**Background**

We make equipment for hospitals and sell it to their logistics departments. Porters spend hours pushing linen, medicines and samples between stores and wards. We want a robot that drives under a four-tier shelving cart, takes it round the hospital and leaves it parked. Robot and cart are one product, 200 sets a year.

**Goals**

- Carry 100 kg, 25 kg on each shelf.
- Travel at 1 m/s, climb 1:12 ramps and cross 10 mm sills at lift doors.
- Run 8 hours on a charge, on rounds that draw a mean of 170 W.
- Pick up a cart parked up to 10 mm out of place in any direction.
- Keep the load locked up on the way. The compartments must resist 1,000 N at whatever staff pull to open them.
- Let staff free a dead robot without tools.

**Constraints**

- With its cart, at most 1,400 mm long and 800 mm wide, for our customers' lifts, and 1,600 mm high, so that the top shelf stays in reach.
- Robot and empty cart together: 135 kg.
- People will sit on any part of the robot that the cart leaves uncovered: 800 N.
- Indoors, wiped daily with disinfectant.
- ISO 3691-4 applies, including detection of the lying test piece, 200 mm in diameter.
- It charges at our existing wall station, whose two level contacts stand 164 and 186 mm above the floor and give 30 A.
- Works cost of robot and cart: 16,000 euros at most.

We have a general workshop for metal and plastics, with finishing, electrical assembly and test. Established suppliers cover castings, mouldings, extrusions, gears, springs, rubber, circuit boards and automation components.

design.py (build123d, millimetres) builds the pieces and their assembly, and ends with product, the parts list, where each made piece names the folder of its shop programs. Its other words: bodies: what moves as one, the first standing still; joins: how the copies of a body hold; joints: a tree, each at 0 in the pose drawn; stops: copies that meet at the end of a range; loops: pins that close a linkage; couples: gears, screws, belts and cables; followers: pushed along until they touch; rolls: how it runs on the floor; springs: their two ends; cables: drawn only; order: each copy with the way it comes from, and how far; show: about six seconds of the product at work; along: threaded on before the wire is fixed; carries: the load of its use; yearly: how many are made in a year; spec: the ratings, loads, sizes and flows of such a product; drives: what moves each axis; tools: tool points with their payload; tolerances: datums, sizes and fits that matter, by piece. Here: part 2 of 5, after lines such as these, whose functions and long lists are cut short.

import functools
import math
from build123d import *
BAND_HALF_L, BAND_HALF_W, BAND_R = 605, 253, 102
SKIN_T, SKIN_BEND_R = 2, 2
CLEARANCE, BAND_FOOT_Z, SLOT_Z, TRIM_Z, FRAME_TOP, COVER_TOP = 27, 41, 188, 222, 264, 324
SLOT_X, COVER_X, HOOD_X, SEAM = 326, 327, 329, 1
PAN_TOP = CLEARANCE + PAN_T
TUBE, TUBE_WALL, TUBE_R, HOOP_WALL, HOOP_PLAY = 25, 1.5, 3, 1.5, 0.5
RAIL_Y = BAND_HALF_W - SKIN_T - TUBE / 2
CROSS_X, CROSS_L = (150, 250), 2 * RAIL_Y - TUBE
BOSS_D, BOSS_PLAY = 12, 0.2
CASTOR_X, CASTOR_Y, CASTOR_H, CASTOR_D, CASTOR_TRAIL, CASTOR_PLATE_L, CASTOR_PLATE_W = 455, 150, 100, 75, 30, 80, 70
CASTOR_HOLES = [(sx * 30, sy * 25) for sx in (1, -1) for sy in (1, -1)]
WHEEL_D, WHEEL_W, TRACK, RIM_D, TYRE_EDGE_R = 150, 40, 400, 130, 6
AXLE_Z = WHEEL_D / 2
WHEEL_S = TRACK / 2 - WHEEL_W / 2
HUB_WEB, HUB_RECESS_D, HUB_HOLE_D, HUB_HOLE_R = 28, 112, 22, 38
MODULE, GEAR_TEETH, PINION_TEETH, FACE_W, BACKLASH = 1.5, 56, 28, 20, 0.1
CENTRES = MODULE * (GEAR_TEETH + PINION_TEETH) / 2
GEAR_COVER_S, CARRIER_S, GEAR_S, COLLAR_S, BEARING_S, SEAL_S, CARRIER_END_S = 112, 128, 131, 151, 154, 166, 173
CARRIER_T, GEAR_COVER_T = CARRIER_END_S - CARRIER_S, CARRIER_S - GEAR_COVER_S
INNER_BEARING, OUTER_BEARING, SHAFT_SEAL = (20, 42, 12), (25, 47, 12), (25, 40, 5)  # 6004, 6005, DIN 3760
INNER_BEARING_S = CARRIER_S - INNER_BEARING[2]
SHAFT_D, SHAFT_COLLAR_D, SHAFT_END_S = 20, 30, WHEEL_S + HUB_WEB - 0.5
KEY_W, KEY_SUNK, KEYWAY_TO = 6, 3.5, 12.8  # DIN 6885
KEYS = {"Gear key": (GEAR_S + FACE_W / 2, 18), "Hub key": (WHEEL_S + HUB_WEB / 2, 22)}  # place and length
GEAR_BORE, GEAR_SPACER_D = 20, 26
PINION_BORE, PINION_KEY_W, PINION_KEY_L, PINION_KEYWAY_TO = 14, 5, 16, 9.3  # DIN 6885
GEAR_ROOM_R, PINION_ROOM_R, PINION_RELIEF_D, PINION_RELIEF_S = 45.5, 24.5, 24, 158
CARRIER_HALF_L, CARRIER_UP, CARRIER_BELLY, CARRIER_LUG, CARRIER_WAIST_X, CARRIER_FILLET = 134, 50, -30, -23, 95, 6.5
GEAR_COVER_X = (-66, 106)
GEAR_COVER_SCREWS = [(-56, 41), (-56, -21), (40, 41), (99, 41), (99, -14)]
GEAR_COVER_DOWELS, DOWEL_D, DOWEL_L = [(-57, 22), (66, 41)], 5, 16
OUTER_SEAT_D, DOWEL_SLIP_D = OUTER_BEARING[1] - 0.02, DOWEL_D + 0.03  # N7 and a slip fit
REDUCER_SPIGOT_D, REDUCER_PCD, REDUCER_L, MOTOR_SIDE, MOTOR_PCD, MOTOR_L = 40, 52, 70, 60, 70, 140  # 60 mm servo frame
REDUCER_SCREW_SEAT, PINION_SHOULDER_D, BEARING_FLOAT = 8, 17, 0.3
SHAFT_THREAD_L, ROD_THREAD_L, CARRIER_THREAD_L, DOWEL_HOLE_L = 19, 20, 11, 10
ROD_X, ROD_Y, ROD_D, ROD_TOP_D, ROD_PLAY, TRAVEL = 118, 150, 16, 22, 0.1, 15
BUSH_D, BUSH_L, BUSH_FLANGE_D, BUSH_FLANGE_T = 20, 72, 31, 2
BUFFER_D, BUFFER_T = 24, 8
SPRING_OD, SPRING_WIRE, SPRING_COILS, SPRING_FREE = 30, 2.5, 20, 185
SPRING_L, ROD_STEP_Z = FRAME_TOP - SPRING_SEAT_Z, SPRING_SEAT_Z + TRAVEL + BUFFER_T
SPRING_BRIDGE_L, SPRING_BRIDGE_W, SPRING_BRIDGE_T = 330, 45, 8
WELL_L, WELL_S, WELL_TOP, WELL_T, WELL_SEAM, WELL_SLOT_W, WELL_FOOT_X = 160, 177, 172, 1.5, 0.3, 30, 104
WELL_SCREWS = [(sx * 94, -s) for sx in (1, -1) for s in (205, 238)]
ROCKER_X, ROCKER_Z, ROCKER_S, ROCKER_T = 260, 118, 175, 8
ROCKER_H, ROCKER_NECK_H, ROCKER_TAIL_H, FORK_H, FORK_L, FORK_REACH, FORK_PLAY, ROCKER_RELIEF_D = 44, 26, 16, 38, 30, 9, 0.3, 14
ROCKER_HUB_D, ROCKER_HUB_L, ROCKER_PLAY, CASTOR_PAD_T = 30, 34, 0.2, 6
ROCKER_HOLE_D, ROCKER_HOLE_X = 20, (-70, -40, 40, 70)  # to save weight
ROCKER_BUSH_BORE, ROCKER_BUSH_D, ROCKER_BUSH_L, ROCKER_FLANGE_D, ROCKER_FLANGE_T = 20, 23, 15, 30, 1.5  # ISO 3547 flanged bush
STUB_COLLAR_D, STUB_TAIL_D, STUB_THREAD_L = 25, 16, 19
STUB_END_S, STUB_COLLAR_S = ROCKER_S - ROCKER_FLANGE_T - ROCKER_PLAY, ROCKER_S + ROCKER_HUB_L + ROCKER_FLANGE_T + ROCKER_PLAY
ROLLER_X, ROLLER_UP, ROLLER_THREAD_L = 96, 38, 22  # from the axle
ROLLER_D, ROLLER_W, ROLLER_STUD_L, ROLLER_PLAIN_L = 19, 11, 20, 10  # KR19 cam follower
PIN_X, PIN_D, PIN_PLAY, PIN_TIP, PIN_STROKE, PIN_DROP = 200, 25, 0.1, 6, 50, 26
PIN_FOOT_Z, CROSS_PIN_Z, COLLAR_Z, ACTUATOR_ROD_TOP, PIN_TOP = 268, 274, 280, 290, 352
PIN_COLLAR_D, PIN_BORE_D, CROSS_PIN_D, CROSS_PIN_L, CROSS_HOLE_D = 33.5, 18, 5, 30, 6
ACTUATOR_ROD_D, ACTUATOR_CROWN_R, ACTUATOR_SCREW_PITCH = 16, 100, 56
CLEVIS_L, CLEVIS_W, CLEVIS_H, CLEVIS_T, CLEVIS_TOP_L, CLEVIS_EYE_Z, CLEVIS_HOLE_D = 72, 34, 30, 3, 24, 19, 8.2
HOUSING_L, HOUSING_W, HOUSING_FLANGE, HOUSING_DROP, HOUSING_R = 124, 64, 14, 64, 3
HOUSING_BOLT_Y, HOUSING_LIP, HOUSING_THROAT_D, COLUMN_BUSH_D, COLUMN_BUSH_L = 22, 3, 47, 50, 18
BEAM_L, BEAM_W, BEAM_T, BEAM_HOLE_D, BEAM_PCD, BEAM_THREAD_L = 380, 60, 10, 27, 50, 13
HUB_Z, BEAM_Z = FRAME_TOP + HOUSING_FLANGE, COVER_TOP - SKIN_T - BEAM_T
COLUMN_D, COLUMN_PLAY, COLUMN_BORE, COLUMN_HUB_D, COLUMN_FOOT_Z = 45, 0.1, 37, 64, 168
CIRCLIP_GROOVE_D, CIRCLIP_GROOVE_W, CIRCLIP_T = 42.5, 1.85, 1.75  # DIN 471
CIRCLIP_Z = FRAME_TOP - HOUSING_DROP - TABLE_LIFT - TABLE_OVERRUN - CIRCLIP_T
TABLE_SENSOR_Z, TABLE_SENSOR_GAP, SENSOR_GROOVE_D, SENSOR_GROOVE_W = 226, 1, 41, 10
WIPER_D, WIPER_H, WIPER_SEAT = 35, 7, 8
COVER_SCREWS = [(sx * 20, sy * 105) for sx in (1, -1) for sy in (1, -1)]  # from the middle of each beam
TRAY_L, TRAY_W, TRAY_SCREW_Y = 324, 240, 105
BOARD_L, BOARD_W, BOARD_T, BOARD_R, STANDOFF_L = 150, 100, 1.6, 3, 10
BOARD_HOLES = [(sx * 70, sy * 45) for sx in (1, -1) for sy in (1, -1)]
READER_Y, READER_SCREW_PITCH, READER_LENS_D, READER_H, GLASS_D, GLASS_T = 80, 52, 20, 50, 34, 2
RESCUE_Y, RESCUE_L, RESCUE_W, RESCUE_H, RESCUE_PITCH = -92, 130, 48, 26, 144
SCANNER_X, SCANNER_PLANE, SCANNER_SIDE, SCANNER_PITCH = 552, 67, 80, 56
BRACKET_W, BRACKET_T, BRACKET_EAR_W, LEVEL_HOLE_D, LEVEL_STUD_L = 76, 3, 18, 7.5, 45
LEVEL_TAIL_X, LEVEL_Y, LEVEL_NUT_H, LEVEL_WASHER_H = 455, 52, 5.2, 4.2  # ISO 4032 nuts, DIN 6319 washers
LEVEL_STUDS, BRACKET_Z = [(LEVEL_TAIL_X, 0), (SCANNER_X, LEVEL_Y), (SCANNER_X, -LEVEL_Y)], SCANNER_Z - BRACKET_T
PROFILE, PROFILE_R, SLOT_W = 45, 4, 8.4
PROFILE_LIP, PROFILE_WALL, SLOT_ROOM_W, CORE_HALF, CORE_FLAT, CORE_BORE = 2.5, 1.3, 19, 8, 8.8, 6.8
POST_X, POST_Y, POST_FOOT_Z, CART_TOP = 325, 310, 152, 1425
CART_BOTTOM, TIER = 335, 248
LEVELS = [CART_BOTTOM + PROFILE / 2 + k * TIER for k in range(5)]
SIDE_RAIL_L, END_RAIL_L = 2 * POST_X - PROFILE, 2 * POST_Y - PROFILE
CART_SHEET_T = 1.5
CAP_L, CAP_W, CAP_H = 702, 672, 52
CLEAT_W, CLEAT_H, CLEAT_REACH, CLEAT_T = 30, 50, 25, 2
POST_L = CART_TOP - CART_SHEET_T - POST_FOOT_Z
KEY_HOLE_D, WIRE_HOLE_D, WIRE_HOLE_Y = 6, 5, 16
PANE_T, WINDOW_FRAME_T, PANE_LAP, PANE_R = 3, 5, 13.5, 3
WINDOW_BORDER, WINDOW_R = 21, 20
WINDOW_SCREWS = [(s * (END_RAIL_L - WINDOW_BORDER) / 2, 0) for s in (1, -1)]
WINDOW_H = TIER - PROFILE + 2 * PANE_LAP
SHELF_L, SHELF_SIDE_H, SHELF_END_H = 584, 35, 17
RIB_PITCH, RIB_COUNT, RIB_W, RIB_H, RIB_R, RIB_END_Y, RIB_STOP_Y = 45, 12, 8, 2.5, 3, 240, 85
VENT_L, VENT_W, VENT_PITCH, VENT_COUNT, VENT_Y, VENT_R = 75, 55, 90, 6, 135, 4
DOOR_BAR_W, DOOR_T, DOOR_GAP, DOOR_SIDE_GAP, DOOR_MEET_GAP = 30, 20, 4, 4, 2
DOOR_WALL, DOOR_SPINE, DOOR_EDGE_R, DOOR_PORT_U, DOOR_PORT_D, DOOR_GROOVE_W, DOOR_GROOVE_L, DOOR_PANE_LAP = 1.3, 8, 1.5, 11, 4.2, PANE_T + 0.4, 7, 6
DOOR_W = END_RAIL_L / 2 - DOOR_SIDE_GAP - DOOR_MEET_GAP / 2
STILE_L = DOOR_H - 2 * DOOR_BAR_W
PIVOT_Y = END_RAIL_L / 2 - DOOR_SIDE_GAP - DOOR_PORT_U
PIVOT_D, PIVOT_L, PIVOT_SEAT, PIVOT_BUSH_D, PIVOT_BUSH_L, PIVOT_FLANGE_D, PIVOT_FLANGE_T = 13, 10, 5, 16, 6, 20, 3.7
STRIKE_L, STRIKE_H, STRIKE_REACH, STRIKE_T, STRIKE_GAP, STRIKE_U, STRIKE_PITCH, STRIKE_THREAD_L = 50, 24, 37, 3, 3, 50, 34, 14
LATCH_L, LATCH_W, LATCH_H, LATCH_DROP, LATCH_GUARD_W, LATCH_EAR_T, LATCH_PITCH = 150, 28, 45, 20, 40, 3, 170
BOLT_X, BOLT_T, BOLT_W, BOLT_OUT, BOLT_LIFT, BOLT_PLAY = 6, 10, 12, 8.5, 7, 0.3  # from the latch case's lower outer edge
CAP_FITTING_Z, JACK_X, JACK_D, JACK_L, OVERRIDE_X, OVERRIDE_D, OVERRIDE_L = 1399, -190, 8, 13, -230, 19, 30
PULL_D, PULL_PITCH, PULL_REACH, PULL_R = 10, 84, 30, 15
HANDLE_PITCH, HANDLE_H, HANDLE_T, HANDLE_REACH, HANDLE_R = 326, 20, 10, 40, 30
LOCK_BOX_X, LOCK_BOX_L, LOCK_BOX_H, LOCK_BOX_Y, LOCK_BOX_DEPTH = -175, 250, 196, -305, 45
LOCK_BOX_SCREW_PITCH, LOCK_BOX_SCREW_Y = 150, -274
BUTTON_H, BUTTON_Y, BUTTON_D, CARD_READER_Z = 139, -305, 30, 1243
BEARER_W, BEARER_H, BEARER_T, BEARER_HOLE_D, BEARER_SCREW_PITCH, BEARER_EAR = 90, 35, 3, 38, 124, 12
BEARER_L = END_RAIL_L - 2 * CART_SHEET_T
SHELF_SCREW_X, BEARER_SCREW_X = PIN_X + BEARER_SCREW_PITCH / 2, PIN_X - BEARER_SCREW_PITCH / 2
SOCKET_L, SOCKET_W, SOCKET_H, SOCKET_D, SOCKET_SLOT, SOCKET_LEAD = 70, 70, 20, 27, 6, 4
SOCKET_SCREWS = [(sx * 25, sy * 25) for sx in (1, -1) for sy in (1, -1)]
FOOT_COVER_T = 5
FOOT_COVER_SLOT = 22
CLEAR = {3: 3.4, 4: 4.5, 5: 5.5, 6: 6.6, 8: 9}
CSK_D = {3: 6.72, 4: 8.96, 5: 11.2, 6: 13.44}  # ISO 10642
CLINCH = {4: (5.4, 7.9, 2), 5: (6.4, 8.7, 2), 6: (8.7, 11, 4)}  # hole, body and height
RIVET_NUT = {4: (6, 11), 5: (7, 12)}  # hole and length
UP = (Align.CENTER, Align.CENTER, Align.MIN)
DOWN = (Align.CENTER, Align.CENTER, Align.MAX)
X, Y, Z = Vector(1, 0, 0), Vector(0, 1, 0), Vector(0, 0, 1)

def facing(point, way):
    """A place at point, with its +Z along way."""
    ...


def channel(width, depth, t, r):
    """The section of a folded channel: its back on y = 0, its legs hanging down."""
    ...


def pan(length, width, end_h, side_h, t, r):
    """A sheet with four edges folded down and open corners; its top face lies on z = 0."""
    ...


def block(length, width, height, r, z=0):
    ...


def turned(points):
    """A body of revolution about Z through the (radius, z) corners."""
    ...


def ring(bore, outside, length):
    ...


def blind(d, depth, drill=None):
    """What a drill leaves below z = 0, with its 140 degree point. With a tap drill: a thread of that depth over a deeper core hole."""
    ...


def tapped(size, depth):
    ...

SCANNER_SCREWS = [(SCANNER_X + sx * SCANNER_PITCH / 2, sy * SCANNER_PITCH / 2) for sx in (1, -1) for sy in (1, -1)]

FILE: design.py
def make_scanner_bracket():
    """It is clamped between nuts and spherical washers on three studs. The two beside the scanner set its height and roll; the one in the tail sets its pitch,
    0.6 degrees to a turn. On a level floor it is aimed half a degree nose down, at a mark 182 high and 1.2 m ahead."""
    with BuildPart() as bracket:
        with BuildSketch():
            with Locations((SCANNER_X, 0)):
                RectangleRounded(BRACKET_W, BRACKET_W, 8)
                SlotCenterToCenter(2 * LEVEL_Y, BRACKET_EAR_W, rotation=90)
            SlotCenterPoint(((LEVEL_TAIL_X + SCANNER_X) / 2, 0), (SCANNER_X, 0), 2 * BRACKET_EAR_W)
            for d, places in ((LEVEL_HOLE_D, LEVEL_STUDS), (CLEAR[5], SCANNER_SCREWS)):
                with Locations(*places):
                    Circle(d / 2, mode=Mode.SUBTRACT)
        extrude(amount=BRACKET_T)
    return bracket.part


TRAY_READER_SCREWS = [(s * READER_SCREW_PITCH / 2, READER_Y) for s in (1, -1)]
RESCUE_SCREWS = [(s * RESCUE_PITCH / 2, RESCUE_Y) for s in (1, -1)]


def make_board_tray():
    with BuildPart() as tray:
        with BuildSketch():
            RectangleRounded(TRAY_L, TRAY_W, 8)
            with GridLocations(2 * CROSS_X[0], 2 * TRAY_SCREW_Y, 2, 2):
                Circle(CLEAR[5] / 2, mode=Mode.SUBTRACT)
            with GridLocations(TRAY_L, 0, 2, 1):
                RectangleRounded(TRAY_L - 2 * PIN_X + HOUSING_L + 10, HOUSING_W + 10, 6, mode=Mode.SUBTRACT)
            with Locations(*BOARD_HOLES):
                Circle(2.1, mode=Mode.SUBTRACT)
            with Locations(*TRAY_READER_SCREWS, *RESCUE_SCREWS):
                Circle(CLINCH[4][0] / 2, mode=Mode.SUBTRACT)
        extrude(amount=SKIN_T)
    return tray.part


def make_io_board():
    with BuildPart() as board:
        with BuildSketch():
            RectangleRounded(BOARD_L, BOARD_W, BOARD_R)
            with Locations(*BOARD_HOLES):
                Circle(1.6, mode=Mode.SUBTRACT)
        extrude(amount=BOARD_T)
    return board.part


# ================================================================ Robot: drive module; +Z of each piece from carrier to tyre points outward along the axle, and that of the rest points up
def carrier_outline(x0, x1, lugs):
    """The carrier, or its cover, seen along the axle."""
    with BuildSketch() as outline:
        with Locations((x0, CARRIER_BELLY)):
            Rectangle(x1 - x0, CARRIER_UP - CARRIER_BELLY, align=Align.MIN)
        if lugs:
            with Locations((0, CARRIER_LUG)):
                Rectangle(2 * CARRIER_HALF_L, CARRIER_UP - CARRIER_LUG, align=(Align.CENTER, Align.MIN))
        Circle(CARRIER_UP - 0.5)
        fillet(outline.vertices().filter_by(lambda v: abs(v.X) in (abs(x0), x1) and v.Y == CARRIER_LUG), CARRIER_FILLET) if lugs else None
        fillet(outline.vertices().filter_by(lambda v: abs(v.X) < CARRIER_UP and abs(v.Y - CARRIER_BELLY) < 0.1), 12)
        fillet(outline.vertices().filter_by(lambda v: abs(v.X) == CARRIER_HALF_L if lugs else v.X in (x0, x1)), 4)
    return outline.sketch


def gear_room():
    with BuildSketch() as room:
        Circle(GEAR_ROOM_R)
        with Locations((CENTRES, 0)):
            Circle(PINION_ROOM_R)
        fillet(room.vertices().filter_by(lambda v: abs(v.Y) > 1), 3)
    return room.sketch


ROLLERS = [(sx * ROLLER_X, ROLLER_UP) for sx in (1, -1)]


def make_carrier():
    with BuildPart() as carrier:
        extrude(carrier_outline(-CARRIER_WAIST_X, CARRIER_WAIST_X, True), CARRIER_T)
        extrude(gear_room(), BEARING_S - CARRIER_S, mode=Mode.SUBTRACT)
        seat, mouth, floor = OUTER_SEAT_D / 2, BEARING_S - CARRIER_S, SEAL_S - CARRIER_S
        add(turned([(0, 0), (seat + 0.5, 0), (seat + 0.5, mouth), (seat, mouth + 0.5), (seat, floor), (SHAFT_SEAL[1] / 2, floor), (SHAFT_SEAL[1] / 2, CARRIER_T), (0, CARRIER_T)]), mode=Mode.SUBTRACT)
        with Locations((CENTRES, 0)):
            Cylinder(PINION_RELIEF_D / 2, PINION_RELIEF_S - CARRIER_S, align=UP, mode=Mode.SUBTRACT)
        with Locations(*[facing((x, y, 0), -Z) for x, y in GEAR_COVER_SCREWS]):
            add(tapped(5, CARRIER_THREAD_L), mode=Mode.SUBTRACT)
        with Locations(*[facing((x, y, 0), -Z) for x, y in GEAR_COVER_DOWELS]):
            add(blind(DOWEL_D, DOWEL_HOLE_L), mode=Mode.SUBTRACT)
        with Locations(*[facing((sx * ROD_X, CARRIER_UP, ROD_Y - CARRIER_S), Y) for sx in (1, -1)]):
            CounterSinkHole(BUSH_D / 2, BUSH_D / 2 + 0.5, CARRIER_UP - CARRIER_BELLY, 90)
        with Locations(*[(x, y, CARRIER_T) for x, y in ROLLERS]):
            add(tapped(8, ROLLER_THREAD_L), mode=Mode.SUBTRACT)
    return carrier.part


REDUCER_SCREWS = [(CENTRES + sx * REDUCER_PCD / 8 ** 0.5, sy * REDUCER_PCD / 8 ** 0.5) for sx in (1, -1) for sy in (1, -1)]
COVER_RELIEF_D, COVER_RELIEF, COUNTERBORE_D = 35, 1.5, 9.5


def make_gear_cover():
    with BuildPart() as cover:
        extrude(carrier_outline(*GEAR_COVER_X, False), GEAR_COVER_T)
        with Locations((0, 0, GEAR_COVER_T)):
            seat, depth = INNER_BEARING[1] / 2, INNER_BEARING[2] + BEARING_FLOAT
            add(turned([(0, 0), (0, -depth), (seat, -depth), (seat, -0.5), (seat + 0.5, 0)]), mode=Mode.SUBTRACT)
            Hole(COVER_RELIEF_D / 2, INNER_BEARING[2] + COVER_RELIEF)
            with Locations((CENTRES, 0)):
                Hole(REDUCER_SPIGOT_D / 2)
            with Locations(*REDUCER_SCREWS):
                CounterBoreHole(CLEAR[5] / 2, COUNTERBORE_D / 2, GEAR_COVER_T - REDUCER_SCREW_SEAT)
            with Locations(*GEAR_COVER_SCREWS):
                Hole(CLEAR[5] / 2)
            with Locations(*GEAR_COVER_DOWELS):
                Hole(DOWEL_SLIP_D / 2)
    return cover.part


SEAT_OVER = 0.01  # k6 under the bearings


def shaft_profile():
    """(radius, s) from the inner end to the wheel end."""
    inner, slip, collar, outer = (INNER_BEARING[0] + SEAT_OVER) / 2, SHAFT_D / 2 - 0.01, SHAFT_COLLAR_D / 2, (OUTER_BEARING[0] + SEAT_OVER) / 2
    return [(inner - 1, INNER_BEARING_S), (inner, INNER_BEARING_S + 1), (inner, COLLAR_S), (collar, COLLAR_S), (collar, BEARING_S), (outer, BEARING_S),
            (outer, WHEEL_S - 0.5), (outer - 0.5, WHEEL_S), (slip, WHEEL_S), (slip, SHAFT_END_S - 1), (slip - 1, SHAFT_END_S)]


def make_wheel_shaft():
    with BuildPart() as shaft:
        add(turned([(0, INNER_BEARING_S), *shaft_profile(), (0, SHAFT_END_S)]))
        with Locations((0, 0, SHAFT_END_S)):
            add(tapped(8, SHAFT_THREAD_L), mode=Mode.SUBTRACT)
        with BuildSketch(Plane.ZX.offset(SHAFT_D / 2 - KEY_SUNK)):
            for s, length in KEYS.values():
                with Locations((s, 0)):
                    SlotOverall(length, KEY_W)
        extrude(amount=KEY_W, mode=Mode.SUBTRACT)
    return shaft.part


def spur(teeth):
    """Involute teeth of 20 degrees, one of them on +X."""
    pitch = MODULE * teeth / 2
    base, root, tip = pitch * math.cos(math.radians(20)), pitch - 1.25 * MODULE, pitch + MODULE
    involute = lambda r: math.sqrt((r / base) ** 2 - 1) - math.acos(base / r)
    half = lambda r: (math.pi * MODULE / 2 - BACKLASH) / (2 * pitch) + involute(pitch) - involute(max(r, base))
    point = lambda r, a: (r * math.cos(a), r * math.sin(a))
    radii, step = (root, (root + tip) / 2, tip), 2 * math.pi / teeth
    with BuildSketch() as wheel:
        with BuildLine():
            for at in (k * step for k in range(teeth)):
                ThreePointArc(*[point(r, at - half(r)) for r in radii])
                Line(point(tip, at - half(tip)), point(tip, at + half(tip)))
                ThreePointArc(*[point(r, at + half(r)) for r in radii])
                Line(point(root, at + half(root)), point(root, at + step - half(root)))
        make_face()
    return wheel.sketch


def keyed_bore(d, width, to, length):
    """A bore with its keyway on +X and a lead-in at z = 0."""
    with BuildPart() as bore:
        add(turned([(0, 0), (d / 2 + 0.5, 0), (d / 2, 0.5), (d / 2, length), (0, length)]))
        Box(to, width, length, align=(Align.MIN, Align.CENTER, Align.MIN))
    return bore.part


def make_wheel_gear():
    with BuildPart() as gear:
        extrude(spur(GEAR_TEETH), FACE_W)
        add(keyed_bore(GEAR_BORE, KEY_W, KEYWAY_TO, FACE_W), mode=Mode.SUBTRACT)
    return gear.part


def make_gear_spacer():
    with BuildPart() as spacer:
        add(ring(SHAFT_D + 0.2, GEAR_SPACER_D, GEAR_S - CARRIER_S))
    return spacer.part


def make_pinion():
    with BuildPart() as pinion:
        extrude(spur(PINION_TEETH), FACE_W + 1)
        add(keyed_bore(PINION_BORE, PINION_KEY_W, PINION_KEYWAY_TO, FACE_W + 1), mode=Mode.SUBTRACT)
    return pinion.part


def make_wheel_hub():
    rim, recess = RIM_D / 2, HUB_RECESS_D / 2
    with BuildPart() as hub:
        add(turned([(0, 0), (rim - 0.5, 0), (rim, 0.5), (rim, WHEEL_W - 0.5), (rim - 0.5, WHEEL_W), (recess + 1, WHEEL_W), (recess, WHEEL_W - 1), (recess, HUB_WEB), (0, HUB_WEB)]))
        add(keyed_bore(SHAFT_D, KEY_W, KEYWAY_TO, HUB_WEB), mode=Mode.SUBTRACT)
        with PolarLocations(HUB_HOLE_R, 6):
            Hole(HUB_HOLE_D / 2)
    return hub.part


def make_tyre():
    """Thermoplastic polyurethane, moulded onto the primed hub."""
    with BuildPart() as tyre:
        add(ring(RIM_D, WHEEL_D, WHEEL_W - 1))
        fillet(tyre.edges().filter_by(GeomType.CIRCLE).group_by(SortBy.RADIUS)[-1], TYRE_EDGE_R)
    return tyre.part


def make_wheel_well():
    """Shuts the tyre off from the equipment bay. The carrier covers its slot, the side trim is its lid, and its two corner seams are sealed with polyurethane."""
    height, bend, back, mouth = WELL_TOP - PAN_TOP, 2 * WELL_T, WELL_S - WELL_T, BAND_HALF_W - SEAM
    with BuildSketch() as hat:
        with Locations((0, WELL_TOP)):
            add(channel(WELL_L + 2 * WELL_T, height - bend, WELL_T, WELL_T))
        with Locations((0, PAN_TOP)), GridLocations(2 * WELL_FOOT_X, 0, 2, 1):
            add(channel(2 * WELL_FOOT_X - WELL_L, 2 * bend, WELL_T, WELL_T), rotation=180)
        Rectangle(2 * WELL_FOOT_X, 2 * FRAME_TOP, mode=Mode.INTERSECT)
    with BuildSketch() as inner_wall:
        with Locations((-mouth, WELL_TOP)):
            add(channel(2 * (mouth - back), height, WELL_T, WELL_T))
        split(bisect_by=Plane.YZ.offset(-mouth))
    with BuildPart() as well:
        extrude(Plane.XZ.offset(mouth) * hat.sketch, WELL_S + WELL_SEAM - mouth)
        with Locations((0, -back, PAN_TOP), (0, -back, WELL_TOP)):
            Box(2 * WELL_FOOT_X, 2 * bend, 2 * bend, mode=Mode.SUBTRACT)
        extrude(Plane.YZ * inner_wall.sketch, WELL_L / 2 - WELL_T, both=True)
        with Locations((0, -WELL_S, PAN_TOP)):
            Box(WELL_L + 2 * WELL_T, WELL_T, height - bend, align=(Align.CENTER, Align.MIN, Align.MIN))
        with BuildSketch(Plane.XZ), Locations((0, AXLE_Z)):
            SlotCenterToCenter(2 * TRAVEL, WELL_SLOT_W, rotation=90)
        extrude(amount=WELL_S, mode=Mode.SUBTRACT)
        with Locations(*WELL_SCREWS):
            Hole(CLINCH[4][0] / 2)
    return well.part


def rod_profile():
    r, top, step, length = (ROD_D - ROD_PLAY) / 2, ROD_TOP_D / 2, ROD_STEP_Z - PAN_TOP, FRAME_TOP - PAN_TOP
    return [(r - 0.8, 0), (r, 0.8), (r, step), (top, step), (top, length - 0.8), (top - 0.8, length)]


def make_guide_rod():
    """Its thick upper part guides the spring and backs the upper buffer."""
    with BuildPart() as rod:
        add(turned([(0, 0), *rod_profile(), (0, FRAME_TOP - PAN_TOP)]))
        with Locations(Pos(0, 0, FRAME_TOP - PAN_TOP), Rot(180, 0, 0)):
            add(tapped(8, ROD_THREAD_L), mode=Mode.SUBTRACT)
    return rod.part


def flanged_bush(bore, outside, length, flange_d, flange_t):
    """(radius, z): the flange stands on z = 0, and the sleeve hangs below it."""
    b, o = bore / 2, outside / 2
    return [(b, -length), (o - 0.4, -length), (o, 0.8 - length), (o, 0), (flange_d / 2, 0), (flange_d / 2, flange_t), (b + 0.5, flange_t), (b, flange_t - 0.5)]


GUIDE_BUSH = flanged_bush(ROD_D + 0.03, BUSH_D + 0.04, BUSH_L, BUSH_FLANGE_D, BUSH_FLANGE_T)


def make_guide_bush():
    """The spring stands on its flange and keeps it in the carrier."""
    with BuildPart() as bush:
        add(turned(GUIDE_BUSH))
    return bush.part


def make_buffer():
    with BuildPart() as buffer:
        add(ring(ROD_D - 0.3, BUFFER_D, BUFFER_T))
    return buffer.part


def make_suspension_spring():
    with BuildPart() as spring:
        add(ring(SPRING_OD - 2 * SPRING_WIRE, SPRING_OD, SPRING_L))
    return spring.part


def make_spring_bridge():
    with BuildPart() as bridge:
        with BuildSketch():
            RectangleRounded(SPRING_BRIDGE_L, SPRING_BRIDGE_W, 6)
            with GridLocations(2 * ROD_X, 0, 2, 1):
                Circle(CLEAR[8] / 2, mode=Mode.SUBTRACT)
            with GridLocations(2 * CROSS_X[0], 0, 2, 1):
                Circle(3.5, mode=Mode.SUBTRACT)
        extrude(amount=SPRING_BRIDGE_T)
    return bridge.part


# ================================================================ Robot: rockers
def make_rocker_arm():
    """Its pivot is the origin and +Y is up; the fork lies towards -X. Two reliefs keep its weld off the threads of the castor pad."""
    roller, level = ROLLER_X - ROCKER_X, AXLE_Z + ROLLER_UP - ROCKER_Z
    castor, seat = CASTOR_X - ROCKER_X, CASTOR_H + CASTOR_PAD_T - ROCKER_Z
    tip, tail = roller - FORK_REACH, castor + CASTOR_PLATE_L / 2
    jaws = [[(tip, level + s * FORK_H / 2), (tip + FORK_L, level + s * FORK_H / 2), (tip + 2 * FORK_L, s * ROCKER_NECK_H / 2), (0, s * ROCKER_H / 2)] for s in (-1, 1)]
    with BuildPart() as arm:
        with BuildSketch() as outline:
            Polygon(*jaws[0], (tail - CASTOR_PLATE_L - FORK_L, seat), (tail, seat), (tail, seat + ROCKER_TAIL_H), *jaws[1][::-1], align=None)
            fillet(outline.vertices().filter_by(lambda v: tip + 1 < v.X < tail - 1), 40)
            fillet(outline.vertices().filter_by(lambda v: v.X < tip + 1 or (v.X > tail - 1 and v.Y > seat + 1)), 4)
            Circle((ROCKER_HUB_D + BOSS_PLAY) / 2, mode=Mode.SUBTRACT)
            with Locations(*[(x, 0) for x in ROCKER_HOLE_X]):
                Circle(ROCKER_HOLE_D / 2, mode=Mode.SUBTRACT)
            with Locations((tip, level)):
                SlotCenterToCenter(2 * (FORK_REACH + 2), ROLLER_D + FORK_PLAY, mode=Mode.SUBTRACT)
            with Locations(*{(castor + u, seat) for u, _ in CASTOR_HOLES}):
                Circle(ROCKER_RELIEF_D / 2, mode=Mode.SUBTRACT)
        extrude(amount=ROCKER_T / 2, both=True)
    return arm.part


def make_castor_pad():
    with BuildPart() as pad:
        add(block(CASTOR_PLATE_L, CASTOR_PLATE_W, CASTOR_PAD_T, 4))
        with Locations(*CASTOR_HOLES):
            Hole(3)
    return pad.part


def make_rocker_hub():
    with BuildPart() as hub:
        add(ring(ROCKER_BUSH_D, ROCKER_HUB_D, ROCKER_HUB_L))
        chamfer(hub.edges().filter_by(GeomType.CIRCLE).group_by(SortBy.RADIUS)[0], 0.5)
    return hub.part


def stub_profile():
    """(radius, s) from the free end to the tail, which is welded through its upright."""
    journal, collar, tail, face = ROCKER_BUSH_BORE / 2 - 0.02, STUB_COLLAR_D / 2, (STUB_TAIL_D - BOSS_PLAY) / 2, RAIL_Y - TUBE / 2
    return [(journal - 0.8, STUB_END_S), (journal, STUB_END_S + 0.8), (journal, STUB_COLLAR_S), (collar, STUB_COLLAR_S), (collar, face), (tail, face),
            (tail, face + TUBE - 0.8), (tail - 0.8, face + TUBE)]


def make_stub_axle():
    profile = stub_profile()
    with BuildPart() as stub:
        add(turned([(0, STUB_END_S), *profile, (0, profile[-1][1])]))
        with Locations(facing(Z * STUB_END_S, -Z)):
            add(tapped(8, STUB_THREAD_L), mode=Mode.SUBTRACT)
    return stub.part


# ================================================================ Robot: pin and lift unit
HOUSING_BOLTS = [(x - PIN_X, sy * HOUSING_BOLT_Y) for x in CROSS_X for sy in (1, -1)]
BEAM_SCREWS = [(sx * BEAM_PCD / 8 ** 0.5, sy * BEAM_PCD / 8 ** 0.5) for sx in (1, -1) for sy in (1, -1)]


def make_pin_housing():
    """Its flange lies on two cross members at z = 0, and its boss hangs between them."""
    bore, throat, lip = COLUMN_BUSH_D / 2, HOUSING_THROAT_D / 2, HOUSING_FLANGE - HOUSING_LIP
    with BuildPart() as housing:
        add(block(HOUSING_L, HOUSING_W, HOUSING_FLANGE, HOUSING_R))
        add(block(HOUSING_W, HOUSING_W, HOUSING_DROP, HOUSING_R, -HOUSING_DROP))
        add(turned([(0, -HOUSING_DROP), (bore + 0.5, -HOUSING_DROP), (bore, 0.5 - HOUSING_DROP), (bore, lip), (throat, lip), (throat, HOUSING_FLANGE - 0.5),
                    (throat + 0.5, HOUSING_FLANGE), (0, HOUSING_FLANGE)]), mode=Mode.SUBTRACT)
        with Locations(*HOUSING_BOLTS):
            Hole(CLEAR[6] / 2)
        with Locations(facing((0, 0, TABLE_SENSOR_Z - FRAME_TOP), Y)):
            Cylinder(4, HOUSING_W / 2, align=UP, mode=Mode.SUBTRACT)
    return housing.part


def column_bush_profile():
    bore, outside = COLUMN_D / 2 + 0.02, COLUMN_BUSH_D / 2 + 0.04
    return [(bore, 0), (outside - 0.4, 0), (outside, 0.8), (outside, COLUMN_BUSH_L), (bore + 0.5, COLUMN_BUSH_L), (bore, COLUMN_BUSH_L - 0.5)]


def make_column_bush():
    with BuildPart() as bush:
        add(turned(column_bush_profile()))
    return bush.part


def column_profiles():
    """(radius, z) from the foot up: the outside, and the bore."""
    r, hub, bore, guide, wiper, seat = (COLUMN_D - COLUMN_PLAY) / 2, COLUMN_HUB_D / 2, COLUMN_BORE / 2, PIN_D / 2, WIPER_D / 2, BEAM_Z - WIPER_SEAT
    return ([(r - 1, COLUMN_FOOT_Z), (r, COLUMN_FOOT_Z + 1), (r, HUB_Z), (hub, HUB_Z), (hub, BEAM_Z - 0.5), (hub - 0.5, BEAM_Z)],
            [(bore + 0.5, COLUMN_FOOT_Z), (bore, COLUMN_FOOT_Z + 0.5), (bore, COLLAR_Z), (guide + 1, COLLAR_Z), (guide + 1, COLLAR_Z + 1),
             (guide, COLLAR_Z + 1), (guide, seat), (wiper, seat), (wiper, BEAM_Z - 0.5), (wiper + 0.5, BEAM_Z)])


COLUMN_GROOVES = [(CIRCLIP_GROOVE_D, CIRCLIP_Z, CIRCLIP_GROOVE_W), (SENSOR_GROOVE_D, TABLE_SENSOR_Z - SENSOR_GROOVE_W / 2, SENSOR_GROOVE_W)]

def make_lift_column():
    """Sleeves the actuator and guides the pin; the sensor faces its wide groove while the table is down."""
    outside, bore = column_profiles()
    with BuildPart() as column:
        add(turned(outside + bore[::-1]))
        for d, z, width in COLUMN_GROOVES:
            add(Pos(0, 0, z) * ring(d, COLUMN_D, width), mode=Mode.SUBTRACT)
        with Locations(*[(x, y, BEAM_Z) for x, y in BEAM_SCREWS]):
            add(tapped(6, BEAM_THREAD_L), mode=Mode.SUBTRACT)
    return column.part


def pin_profile():
    r, collar = (PIN_D - PIN_PLAY) / 2, PIN_COLLAR_D / 2
    return [(collar - 0.8, PIN_FOOT_Z), (collar, PIN_FOOT_Z + 0.8), (collar, COLLAR_Z), (r + 0.7, COLLAR_Z), (r, COLLAR_Z + 0.7), (r, PIN_TOP - PIN_TIP), (r - PIN_TIP, PIN_TOP)]


def make_coupling_pin():
    """The actuator's rod rocks every way with its crowned end on the floor of the bore, and draws the pin down by a cross pin that is loose in its holes."""
    with BuildPart() as pin:
        add(turned([(0, ACTUATOR_ROD_TOP), (PIN_BORE_D / 2, ACTUATOR_ROD_TOP), (PIN_BORE_D / 2, PIN_FOOT_Z), *pin_profile(), (0, PIN_TOP)]))
        with Locations(facing((0, 0, CROSS_PIN_Z), Y)):
            Hole(CROSS_HOLE_D / 2)
    return pin.part


CLEVIS_EYE = facing((0, 0, CLEVIS_EYE_Z), Y)


def make_actuator_clevis():
    """Holds the ball of the actuator's eye. Free to swivel at both ends, the actuator is a strut, and its foot may stand 3 off the pin's axis in any direction."""
    with BuildPart() as clevis:
        extrude(Plane.YZ * Rot(0, 0, 180) * channel(CLEVIS_W, CLEVIS_H, CLEVIS_T, CLEVIS_T), CLEVIS_L / 2, both=True)
        with BuildSketch(Plane.XZ):
            side = [(CLEVIS_L / 2, 0), (CLEVIS_L / 2, CLEVIS_EYE_Z), (CLEVIS_TOP_L / 2, CLEVIS_H)]
            Polygon(*side, *[(-x, z) for x, z in reversed(side)], align=None)
        extrude(amount=CLEVIS_W, both=True, mode=Mode.INTERSECT)
        with Locations(CLEVIS_EYE):
            Hole(CLEVIS_HOLE_D / 2)
        with GridLocations(ACTUATOR_SCREW_PITCH, 0, 2, 1):
            Hole(CLEAR[5] / 2)
    return clevis.part


def make_lift_beam():
    """A flat bar along Z; +Y is its top."""
    top = lambda points: [facing((x, BEAM_T / 2, z), Y) for x, z in points]
    with BuildPart() as beam:
        Box(BEAM_W, BEAM_T, BEAM_L)
        with Locations(*top([(0, 0)])):
            Hole(BEAM_HOLE_D / 2)
        with Locations(*top(BEAM_SCREWS)):
            CounterSinkHole(CLEAR[6] / 2, CSK_D[6] / 2, counter_sink_angle=90)
        with Locations(*top(COVER_SCREWS)):
            Hole(2)
    return beam.part


# ================================================================ Cart
@functools.cache
def cart_profile(open_sides):
    """45 x 45 section with four rooms round its core; those on the sides named by their angle open as 8 mm T-slots."""
    half, room, lip = PROFILE / 2, SLOT_ROOM_W / 2, PROFILE / 2 - PROFILE_LIP
    web, hollow, root = 1.4, half - 2 * PROFILE_WALL - room, (CORE_HALF + CORE_FLAT / 2) / 2
    flank = [(lip, room), (room + web, room), (root + web / 2, root - web / 2), (CORE_HALF, CORE_FLAT / 2)]
    with BuildSketch() as section:
        RectangleRounded(PROFILE, PROFILE, PROFILE_R)
        Circle(CORE_BORE / 2, mode=Mode.SUBTRACT)
        with PolarLocations(0, 4):
            Polygon(*flank, *[(x, -y) for x, y in reversed(flank)], align=None, mode=Mode.SUBTRACT)
        with GridLocations(*[PROFILE - 2 * PROFILE_WALL - hollow] * 2, 2, 2):
            RectangleRounded(hollow, hollow, PROFILE_R - PROFILE_WALL, mode=Mode.SUBTRACT)
        with Locations(*[Rot(0, 0, angle) for angle in open_sides]):
            mouth = SLOT_W / 2
            Polygon((lip, -mouth), (half - 1, -mouth), (half, -mouth - 1.5), (half, mouth + 1.5), (half - 1, mouth), (lip, mouth), align=None, mode=Mode.SUBTRACT)
    return section.sketch


ALL_SIDES, INNER_SIDE = (0, 90, 180, 270), (0,)
RAIL_THREAD_L, STEM_L = 22, 25
POST_HOLES = [(KEY_HOLE_D, way, 0, z - POST_FOOT_Z) for z in LEVELS for way in (X, Y)]
WIRE_HOLES = [(WIRE_HOLE_D, X, WIRE_HOLE_Y, LEVELS[k] + PROFILE / 2 + BUTTON_H - POST_FOOT_Z) for k in (1, 3)]
CAP_THREAD = Vector(0, CORE_HALF, CAP_FITTING_Z - POST_FOOT_Z)  # M6 across the core


def post(holes):
    with BuildPart() as bar:
        extrude(cart_profile(ALL_SIDES), POST_L)
        with Locations(facing(CAP_THREAD, Y)):
            Hole(3)
        add(Rot(180, 0, 0) * tapped(12, STEM_L + 3), mode=Mode.SUBTRACT)
        for d, way, y, z in holes:
            with Locations(facing((0, y, z), way)):
                Cylinder(d / 2, PROFILE, mode=Mode.SUBTRACT)
    return bar.part


def make_post():
    return post(POST_HOLES)


def make_wired_post():
    return post(POST_HOLES + WIRE_HOLES)


def make_foot_cover():
    """Closes the post's foot and hides the castor's nut; it slides in round the tightened nut."""
    with BuildPart() as cover:
        with BuildSketch():
            RectangleRounded(PROFILE, PROFILE, PROFILE_R)
            SlotCenterPoint((PROFILE / 2, 0), (PROFILE, 0), FOOT_COVER_SLOT, mode=Mode.SUBTRACT)
        extrude(amount=FOOT_COVER_T)
    return cover.part


def rail(length, open_sides=ALL_SIDES):
    with BuildPart() as bar:
        extrude(cart_profile(open_sides), length / 2, both=True)
        with Locations(facing(Z * length / 2, Z), facing(Z * -length / 2, -Z)):
            Cylinder(4, RAIL_THREAD_L, align=DOWN, mode=Mode.SUBTRACT)
    return bar.part


def make_side_rail():
    return rail(SIDE_RAIL_L)


def make_end_rail():
    return rail(END_RAIL_L)


HANDLE_HEAD_D = 10


def make_handle_rail():
    with BuildPart() as bar:
        add(rail(SIDE_RAIL_L))
        with Locations(*[facing((PROFILE / 2, 0, s * HANDLE_PITCH / 2), X) for s in (1, -1)]):
            CounterBoreHole(CLEAR[5] / 2, HANDLE_HEAD_D / 2, PROFILE / 2 - CORE_HALF, PROFILE)
    return bar.part


def make_door_rail():
    """Smooth on three sides; +X is its inner side and +Y its top."""
    with BuildPart() as bar:
        add(rail(END_RAIL_L, INNER_SIDE))
        with Locations(*[facing(way * PROFILE / 2 + Z * s * PIVOT_Y, way) for way in (Y, -Y) for s in (1, -1)]):
            Hole(PIVOT_BUSH_D / 2, PIVOT_BUSH_L)
    return bar.part


WINDOW_DROP, NOTCH_L, NOTCH_W = PROFILE / 2 - CORE_HALF - PANE_LAP, 11, 8


def pane(length, height, notched=False, t=PANE_T):
    """A notch lets the card reader's lead cross the post's slot."""
    with BuildPart() as sheet:
        with BuildSketch():
            RectangleRounded(length, height, PANE_R)
            if notched:
                with Locations((-length / 2, BUTTON_H - (TIER - PROFILE) / 2 + WINDOW_DROP)):
                    SlotOverall(2 * NOTCH_L, NOTCH_W, mode=Mode.SUBTRACT)
        extrude(amount=t)
    return sheet.part


def window_frame(span, notched=False):
    with BuildPart() as frame:
        add(pane(span + 2 * PANE_LAP, WINDOW_H, notched, WINDOW_FRAME_T))
        with BuildSketch():
            RectangleRounded(span - 2 * WINDOW_BORDER, TIER - PROFILE - 2 * WINDOW_BORDER, WINDOW_R)
        extrude(amount=WINDOW_FRAME_T, mode=Mode.SUBTRACT)
    return frame.part


def make_side_window_frame():
    return window_frame(SIDE_RAIL_L)


def make_end_window_frame():
    with BuildPart() as frame:
        add(window_frame(END_RAIL_L, notched=True))
        with Locations(*WINDOW_SCREWS):
            Hole(2)
    return frame.part


def make_side_pane():
    return pane(SIDE_RAIL_L + 2 * PANE_LAP, WINDOW_H)


def make_end_pane():
    with BuildPart() as sheet:
        add(pane(END_RAIL_L + 2 * PANE_LAP, WINDOW_H, notched=True))
        with Locations(*WINDOW_SCREWS):
            Hole(CLEAR[4] / 2)
    return sheet.part


def make_door_pane():
    return pane(DOOR_W - 2 * (DOOR_BAR_W - DOOR_PANE_LAP), STILE_L + 2 * DOOR_PANE_LAP)


def make_cap():
    with BuildPart() as cap:
        add(pan(CAP_L, CAP_W, CAP_H, CAP_H, CART_SHEET_T, CART_SHEET_T))
        for x, d in ((JACK_X, JACK_D), (OVERRIDE_X, OVERRIDE_D)):
            with Locations(facing((x, CAP_W / 2, CAP_FITTING_Z - CART_TOP), Y)):
                Hole(d / 2 + 0.1, CART_SHEET_T)
    return cap.part


CLEAT_SCREW = facing((CLEAT_T, 0, CAP_THREAD.Z - POST_L), X)


def make_cap_cleat():
    """Welded under the cap at z = 0, its back on a post at x = 0. Its screw is reached only from inside the locked upper compartment."""
    with BuildPart() as cleat:
        extrude(Plane.XZ * Pos(CLEAT_REACH, 0) * channel(2 * CLEAT_REACH, CLEAT_H, CLEAT_T, CLEAT_T), CLEAT_W / 2, both=True)
        split(bisect_by=Plane.YZ.offset(CLEAT_REACH), keep=Keep.BOTTOM)
        with Locations(CLEAT_SCREW):
            Hole(CLEAR[6] / 2)
    return cleat.part


RIB_X = [(k - (RIB_COUNT - 1) / 2) * RIB_PITCH for k in range(RIB_COUNT)]
VENT_X = [(k - (VENT_COUNT - 1) / 2) * VENT_PITCH for k in range(VENT_COUNT)]
LOCK_BOX_SCREWS = [(LOCK_BOX_X + s * LOCK_BOX_SCREW_PITCH / 2, LOCK_BOX_SCREW_Y) for s in (1, -1)]


def shelf(rib_to, screw_x):
    """A folded tray with ribs pressed up across it."""
    with BuildPart() as rib:
        with BuildSketch():
            RectangleRounded(RIB_W + 2 * RIB_H, RIB_END_Y + rib_to + 2 * RIB_H, RIB_H + RIB_R)
        with BuildSketch(Plane.XY.offset(RIB_H)):
            RectangleRounded(RIB_W, RIB_END_Y + rib_to, RIB_R)
        loft(ruled=True)
    with BuildPart() as tray:
        add(pan(SHELF_L, END_RAIL_L, SHELF_END_H, SHELF_SIDE_H, CART_SHEET_T, CART_SHEET_T))
        with Locations(*[(x, (rib_to - RIB_END_Y) / 2) for x in RIB_X]):
            add(rib.part)
            add(Pos(0, 0, -CART_SHEET_T) * rib.part, mode=Mode.SUBTRACT)
        with BuildSketch(Plane.XZ), Locations(*[(s * x, -PROFILE / 2) for x in screw_x for s in (1, -1)]):
            Circle(CLEAR[6] / 2)
        extrude(amount=END_RAIL_L, both=True, mode=Mode.SUBTRACT)
    return tray.part


def make_shelf():
    with BuildPart() as tray:
        add(shelf(RIB_END_Y, [SHELF_SCREW_X]))
        with Locations(*LOCK_BOX_SCREWS):
            Hole(CLEAR[4] / 2)
    return tray.part


def make_bottom_shelf():
    with BuildPart() as tray:
        add(shelf(RIB_STOP_Y, [SHELF_SCREW_X, BEARER_SCREW_X]))
        with BuildSketch(), Locations(*[(x, VENT_Y) for x in VENT_X]):
            RectangleRounded(VENT_L, VENT_W, VENT_R)
        extrude(amount=-CART_SHEET_T, mode=Mode.SUBTRACT)
    return tray.part


@functools.cache
def door_profile():
    """Hollow bar with a screw port on the origin, two spines that bear the cross screws, and a groove for the pane on +X."""
    inner = DOOR_BAR_W - DOOR_PORT_U
    with BuildSketch() as hollow:
        with Locations((DOOR_BAR_W / 2 - DOOR_PORT_U, 0)):
            RectangleRounded(DOOR_BAR_W - 2 * DOOR_WALL, DOOR_T - 2 * DOOR_WALL, 0.5)
        Rectangle(2 * DOOR_BAR_W, DOOR_SPINE, mode=Mode.SUBTRACT)
        Rectangle(DOOR_SPINE, DOOR_T, mode=Mode.SUBTRACT)
    with BuildSketch() as section:
        with Locations((DOOR_BAR_W / 2 - DOOR_PORT_U, 0)):
            RectangleRounded(DOOR_BAR_W, DOOR_T, DOOR_EDGE_R)
        with Locations((inner, 0)):
            Rectangle(2 * DOOR_GROOVE_L, DOOR_GROOVE_W, mode=Mode.SUBTRACT)
        add(hollow.sketch, mode=Mode.SUBTRACT)
        Circle(DOOR_PORT_D / 2, mode=Mode.SUBTRACT)
    return section.sketch


STILE_THREAD_L = 18
DOOR_CORNER_Z = DOOR_W / 2 - DOOR_PORT_U
STRIKE_HOLES = [DOOR_W / 2 - STRIKE_U + s * STRIKE_PITCH / 2 for s in (1, -1)]


def make_door_stile():
    with BuildPart() as stile:
        extrude(door_profile(), STILE_L / 2, both=True)
        with Locations(facing(Z * STILE_L / 2, Z), facing(Z * -STILE_L / 2, -Z)):
            Cylinder(2.5, STILE_THREAD_L, align=DOWN, mode=Mode.SUBTRACT)
    return stile.part


def make_pull_stile():
    with BuildPart() as stile:
        add(make_door_stile())
        with Locations(*[facing(Z * s * PULL_PITCH / 2, Y) for s in (1, -1)]):
            Hole(CLEAR[5] / 2)
    return stile.part


def make_door_bar():
    with BuildPart() as bar:
        extrude(door_profile(), DOOR_W / 2, both=True)
        with Locations(*[facing(Z * s * DOOR_CORNER_Z, X) for s in (1, -1)]):
            Hole(CLEAR[5] / 2)
    return bar.part


def make_door_head():
    """The top bar of a leaf, tapped for the strike at both ends, so that it serves either hand."""
    with BuildPart() as bar:
        add(make_door_bar())
        with Locations(*[facing((0, DOOR_T / 2, s * z), Y) for z in STRIKE_HOLES for s in (1, -1)]):
            add(tapped(4, STRIKE_THREAD_L), mode=Mode.SUBTRACT)
    return bar.part


STRIKE_DROP = LATCH_DROP + STRIKE_GAP + STRIKE_T - (DOOR_PORT_U + 2 * DOOR_GAP - PIVOT_FLANGE_T)  # from its screws to its underside
STRIKE_EYE = (PROFILE - DOOR_T) / 2 + BOLT_X + BOLT_T + BOLT_PLAY  # from the door to the edge that bears on the bolt


def make_strike():
    """An angle on the door head, its underside on z = 0 and its back on x = 0. Its tongue reaches under the latch, whose bolt drops through the eye."""
    with BuildPart() as strike:
        extrude(Plane.XZ * Pos(STRIKE_REACH, 0) * channel(2 * STRIKE_REACH, STRIKE_H, STRIKE_T, STRIKE_T), STRIKE_L / 2, both=True)
        split(bisect_by=Plane.YZ.offset(STRIKE_REACH), keep=Keep.BOTTOM)
        with BuildSketch(), Locations((STRIKE_EYE, 0)):
            RectangleRounded(BOLT_T + 3, BOLT_W + 8, 1.5, align=(Align.MAX, Align.CENTER))
        extrude(amount=-STRIKE_T, mode=Mode.SUBTRACT)
        with Locations(*[facing((STRIKE_T, s * STRIKE_PITCH / 2, -STRIKE_DROP), X) for s in (1, -1)]):
            Hole(CLEAR[4] / 2, STRIKE_T)
    return strike.part


PIVOT = [(CLEAR[5] / 2, 0), (PIVOT_D / 2 - 0.05, 0), (PIVOT_D / 2 - 0.05, PIVOT_L - 0.5), (PIVOT_D / 2 - 0.55, PIVOT_L), (5, PIVOT_L), (5, PIVOT_SEAT), (CLEAR[5] / 2, PIVOT_SEAT)]
PIVOT_BUSH = flanged_bush(PIVOT_D + 0.1, PIVOT_BUSH_D + 0.06, PIVOT_BUSH_L, PIVOT_FLANGE_D, PIVOT_FLANGE_T)


def make_pivot():
    with BuildPart() as pivot:
        add(turned(PIVOT))
    return pivot.part


def make_pivot_bush():
    with BuildPart() as bush:
        add(turned(PIVOT_BUSH))
    return bush.part


GRIP_THREAD_L = 11


def bow(section, pitch, reach, radius):
    """A handle bent from bar, standing on z = 0, tapped M5 in both feet."""
    with BuildPart() as grip:
        with BuildLine(Plane.XZ) as path:
            FilletPolyline((-pitch / 2, 0), (-pitch / 2, reach), (pitch / 2, reach), (pitch / 2, 0), radius=radius)
        sweep(Pos(-pitch / 2, 0) * section, path=path.line)
        with Locations(*[facing(X * s * pitch / 2, -Z) for s in (1, -1)]):
            add(tapped(5, GRIP_THREAD_L), mode=Mode.SUBTRACT)
    return grip.part


def make_door_pull():
    with BuildSketch() as rod:
        Circle(PULL_D / 2)
    return bow(rod.sketch, PULL_PITCH, PULL_REACH, PULL_R)


def make_push_handle():
    with BuildSketch() as flat:
        Rectangle(HANDLE_T, HANDLE_H)
    return bow(flat.sketch, HANDLE_PITCH, HANDLE_REACH, HANDLE_R)


LOCK_BOX_SCREW_DEPTH = LOCK_BOX_SCREW_Y - LOCK_BOX_Y
GROMMET_D, BOX_WIRE_AT = 8, facing((-LOCK_BOX_L / 2, BUTTON_H - LOCK_BOX_H / 2, LOCK_BOX_Y + POST_Y - WIRE_HOLE_Y), -X)


def make_lock_box():
    """Its face, on z = 0, lies behind the side pane; +Y is up."""
    with BuildPart() as box:
        add(pan(LOCK_BOX_L, LOCK_BOX_H, LOCK_BOX_DEPTH, LOCK_BOX_DEPTH, CART_SHEET_T, CART_SHEET_T))
        with Locations(*[facing((s * LOCK_BOX_SCREW_PITCH / 2, -LOCK_BOX_H / 2, -LOCK_BOX_SCREW_DEPTH), -Y) for s in (1, -1)]):
            Hole(CLEAR[5] / 2, CART_SHEET_T)
        with Locations(BOX_WIRE_AT):
            Hole(GROMMET_D / 2, CART_SHEET_T)
    return box.part


LID_L, LID_H, LID_DEPTH, LID_WIRES = LOCK_BOX_L - 2 * CART_SHEET_T - 1, LOCK_BOX_H - 2 * CART_SHEET_T - 0.4, 26, [(105, 80), (35, 80)]


def make_lock_box_lid():
    with BuildPart() as lid:
        extrude(Plane.YZ * channel(LID_H, LID_DEPTH, CART_SHEET_T, CART_SHEET_T), LID_L / 2, both=True)
        with Locations(*[facing((s * LOCK_BOX_SCREW_PITCH / 2, -LID_H / 2, LOCK_BOX_SCREW_DEPTH - LOCK_BOX_DEPTH), -Y) for s in (1, -1)]):
            Hole(CLINCH[4][0] / 2, CART_SHEET_T)
        with Locations(*LID_WIRES):
            Hole(GROMMET_D / 2)
    return lid.part


def make_cross_bearer():
    """The table's pads carry the cart on its back, z = 0. Its screws stand in ears outside the channel, where a key reaches them."""
    bend = 2 * BEARER_T
    with BuildPart() as bearer:
        add(pan(BEARER_W, BEARER_L, BEARER_H, BEARER_H, BEARER_T, BEARER_T))
        for side in (1, -1):
            with BuildSketch(Plane.XZ.offset(side * BEARER_L / 2)), Locations((0, -BEARER_H)):
                RectangleRounded(BEARER_SCREW_PITCH + 2 * BEARER_EAR, BEARER_H - bend - 4, 4, align=(Align.CENTER, Align.MIN))
            extrude(amount=-side * BEARER_T)
        with BuildSketch():
            SlotOverall(BEARER_HOLE_D + SOCKET_SLOT, BEARER_HOLE_D)
        extrude(amount=-BEARER_T, mode=Mode.SUBTRACT)
        with Locations(*SOCKET_SCREWS):
            Hole(2.5)
        with BuildSketch(Plane.XZ), Locations((0, -PROFILE / 2)), GridLocations(BEARER_SCREW_PITCH, 0, 2, 1):
            Circle(CLEAR[6] / 2)
        extrude(amount=BEARER_L, both=True, mode=Mode.SUBTRACT)
    return bearer.part


def socket(slot):
    """Its mouth, on z = 0, faces the robot."""
    with BuildPart() as block:
        with BuildSketch():
            RectangleRounded(SOCKET_L, SOCKET_W, 6)
            SlotOverall(SOCKET_D + slot, SOCKET_D, mode=Mode.SUBTRACT) if slot else Circle(SOCKET_D / 2, mode=Mode.SUBTRACT)
        extrude(amount=-SOCKET_H)
        chamfer(block.faces().sort_by(Axis.Z)[-1].inner_wires()[0].edges(), SOCKET_LEAD)
        with Locations(*SOCKET_SCREWS):
            Hole(CLEAR[5] / 2)
    return block.part


def make_round_socket():
    return socket(0)


def make_slotted_socket():
    return socket(SOCKET_SLOT)


# ================================================================ Standard parts
CAP_HEAD = {3: (5.5, 3, 2.5), 4: (7, 4, 3), 5: (8.5, 5, 4), 6: (10, 6, 5), 8: (13, 8, 6)}
BUTTON_HEAD = {3: (5.7, 1.65, 2), 4: (7.6, 2.2, 2.5), 5: (9.5, 2.75, 3), 6: (10.5, 3.3, 4), 8: (14, 4.4, 5)}
LOCK_NUT = {4: (7, 3.2, 5), 5: (8, 4.7, 6.2), 6: (10, 5.2, 7), 8: (13, 6.8, 9.2)}
RIVET_NUT_NECK, LUG_T, LUG_REACH, LUG_H, LUG_BARREL_D, TABLE_SENSOR_L = 4.5, 1, 10, 18, 7, 36


def screw(d, length, head, key):
    """head: (radius, z) corners from the shank upward."""
    top = head[-1][1]
    with BuildPart() as body:
        add(turned([(0, -length), (0.39 * d, -length), (d / 2, 0.11 * d - length), *head, (0, top)]))
        with BuildSketch(Plane.XY.offset(top)):
            RegularPolygon(key / 2, 6, major_radius=False)
        extrude(amount=-0.4 * d, mode=Mode.SUBTRACT)
    return body.part


@functools.cache
def cap_screw(d, length):
    across, high, key = CAP_HEAD[d]
    return screw(d, length, [(d / 2, 0), (across / 2, 0), (across / 2, 0.9 * high), (across / 2 - 0.1 * high, high)], key)


@functools.cache
def button_screw(d, length):
    across, high, key = BUTTON_HEAD[d]
    return screw(d, length, [(d / 2, 0), (across / 2, 0), (across / 2, 0.15 * high), (0.45 * across, 0.4 * high), (0.7 * key, high)], key)


@functools.cache
def flat_screw(d, length):
    return screw(d, length, [(d / 2, (d - CSK_D[d]) / 2), (CSK_D[d] / 2, 0)], BUTTON_HEAD[d][2])


@functools.cache
def tapping_screw(d, length):
    return turned([(0, -length), (0.1 * d, -length), (d / 2, 0.8 * d - length), (d / 2, 0), (0.95 * d, 0), (0.95 * d, 0.48 * d), (0.62 * d, 0.83 * d), (0, 0.83 * d)])


def hexagon(across, length):
    with BuildPart() as bar:
        with BuildSketch():
            RegularPolygon(across / 2, 6, major_radius=False)
        extrude(amount=length)
    return bar.part


@functools.cache
def lock_nut(d):
    across, high, whole = LOCK_NUT[d]
    with BuildPart() as nut:
        add(hexagon(across, high))
        Cylinder(0.46 * across, whole, align=UP)
        Hole(d / 2)
    return nut.part


def clinch_nut(d):
    shank, across, high = CLINCH[d]
    return turned([(d / 2, -0.9), (shank / 2, -0.9), (shank / 2, 0), (across / 2, 0), (across / 2, high), (d / 2, high)])


def clinch_stud(d, length):
    return turned([(0, 0), (d / 2, 0), (d / 2, length - 0.1 * d), (0.4 * d, length), (0, length)])


def spherical_washer():
    return ring(6.4, 12, LEVEL_WASHER_H)


def rocker_bush():
    """Its flange stands on z = 0."""
    return turned(flanged_bush(ROCKER_BUSH_BORE + 0.02, ROCKER_BUSH_D + 0.04, ROCKER_BUSH_L, ROCKER_FLANGE_D, ROCKER_FLANGE_T))


def cam_follower():
    r, side = ROLLER_D / 2, 0.6
    return screw(8, ROLLER_STUD_L, [(4, 0), (7.5, 0), (7.5, side), (r, side), (r, side + ROLLER_W), (7.5, side + ROLLER_W), (7.5, 2 * side + ROLLER_W)], 4)


def rivet_nut(d):
    hole, length = RIVET_NUT[d]
    return turned([(d / 2 + 0.3, 0), (hole / 2, 0), (hole / 2, -length), (d / 2, -length), (d / 2, -RIVET_NUT_NECK), (d / 2 + 0.3, -RIVET_NUT_NECK)])


def circlip():
    with BuildPart() as clip:
        with BuildSketch():
            with Locations((-1, 0)):
                Circle(CIRCLIP_GROOVE_D / 2 + 3.7)
            with Locations((CIRCLIP_GROOVE_D / 2 + 2, 0)):
                RectangleRounded(9, 16, 2.5)
                with Locations((1, 0)), GridLocations(0, 9, 1, 2):
                    Circle(1.25, mode=Mode.SUBTRACT)
                Rectangle(12, 3, mode=Mode.SUBTRACT)
            Circle(CIRCLIP_GROOVE_D / 2, mode=Mode.SUBTRACT)
        extrude(amount=CIRCLIP_T)
    return clip.part


def ring_terminal():
    """Its eye lies on z = 0; its sleeved barrel stands square to it, and so points away from the band."""
    with BuildPart() as lug:
        with BuildSketch(), Locations((LUG_REACH / 2, 0)):
            SlotCenterToCenter(LUG_REACH, 9)
        extrude(amount=LUG_T)
        with Locations((LUG_REACH, 0)):
            Cylinder(LUG_BARREL_D / 2, LUG_H, align=UP)
        Hole(2.15)
    return lug.part


def dowel(d, length):
    return turned([(0, 0), (0.4 * d, 0), (d / 2, 0.1 * d), (d / 2, length - 0.1 * d), (0.4 * d, length), (0, length)])


def bearing_rings(bore, outside, width):
    land, a, b = (bore + (outside - bore) * 7 / 22) / 2, width / 3, 2 * width / 3
    race = lambda gap: [(land + gap, 0), (land + gap, a + gap / 5), (land - 1 + gap, a + gap / 5), (land - 1 + gap, b - gap / 5), (land + gap, b - gap / 5), (land + gap, width)]
    return turned([(bore / 2, width), (bore / 2, 0), *race(0)]), turned([(outside / 2, width), (outside / 2, 0), *race(0.1)])


def lip_seal(shaft, outside, width):
    r, o = shaft / 2, outside / 2
    return turned([(o, 0), (o, width), (r + 1.5, width), (r, 1), (r + 1.5, 0), (r + 3, width - 1.5), (o - 1.5, width - 1.5), (o - 1.5, 0)])


def grommet():
    """For a sheet that lies below z = 0."""
    r, t = GROMMET_D / 2, CART_SHEET_T
    return turned([(r - 1, 1.2), (r + 1.2, 1.2), (r + 1.2, 0), (r, 0), (r, -t), (r + 1.2, -t), (r + 1.2, -t - 1.2), (r - 1, -t - 1.2)])


def threaded_rod(d, length):
    return turned([(0, 0), (0, -length), (0.4 * d, -length), (d / 2, 0.1 * d - length), (d / 2, 0)])


def table_sensor():
    with BuildPart() as sensor:
        Cylinder(4, TABLE_SENSOR_L, align=UP)
        with Locations((0, 0, (HOUSING_W - COLUMN_D) / 2 - TABLE_SENSOR_GAP)):
            add(hexagon(13, 4))
    return sensor.part


def parallel_key(length):
    with BuildPart() as key:
        with BuildSketch():
            SlotOverall(length, KEY_W)
        extrude(amount=KEY_W)
    return key.part


def slot_nut():
    """It bears on the lips with z = 0, and lies along X."""
    with BuildPart() as nut:
        Box(20, 14, 5.5, align=DOWN)
        Box(20, SLOT_W - 0.6, 1.3, align=UP)
        Hole(3)
    return nut.part
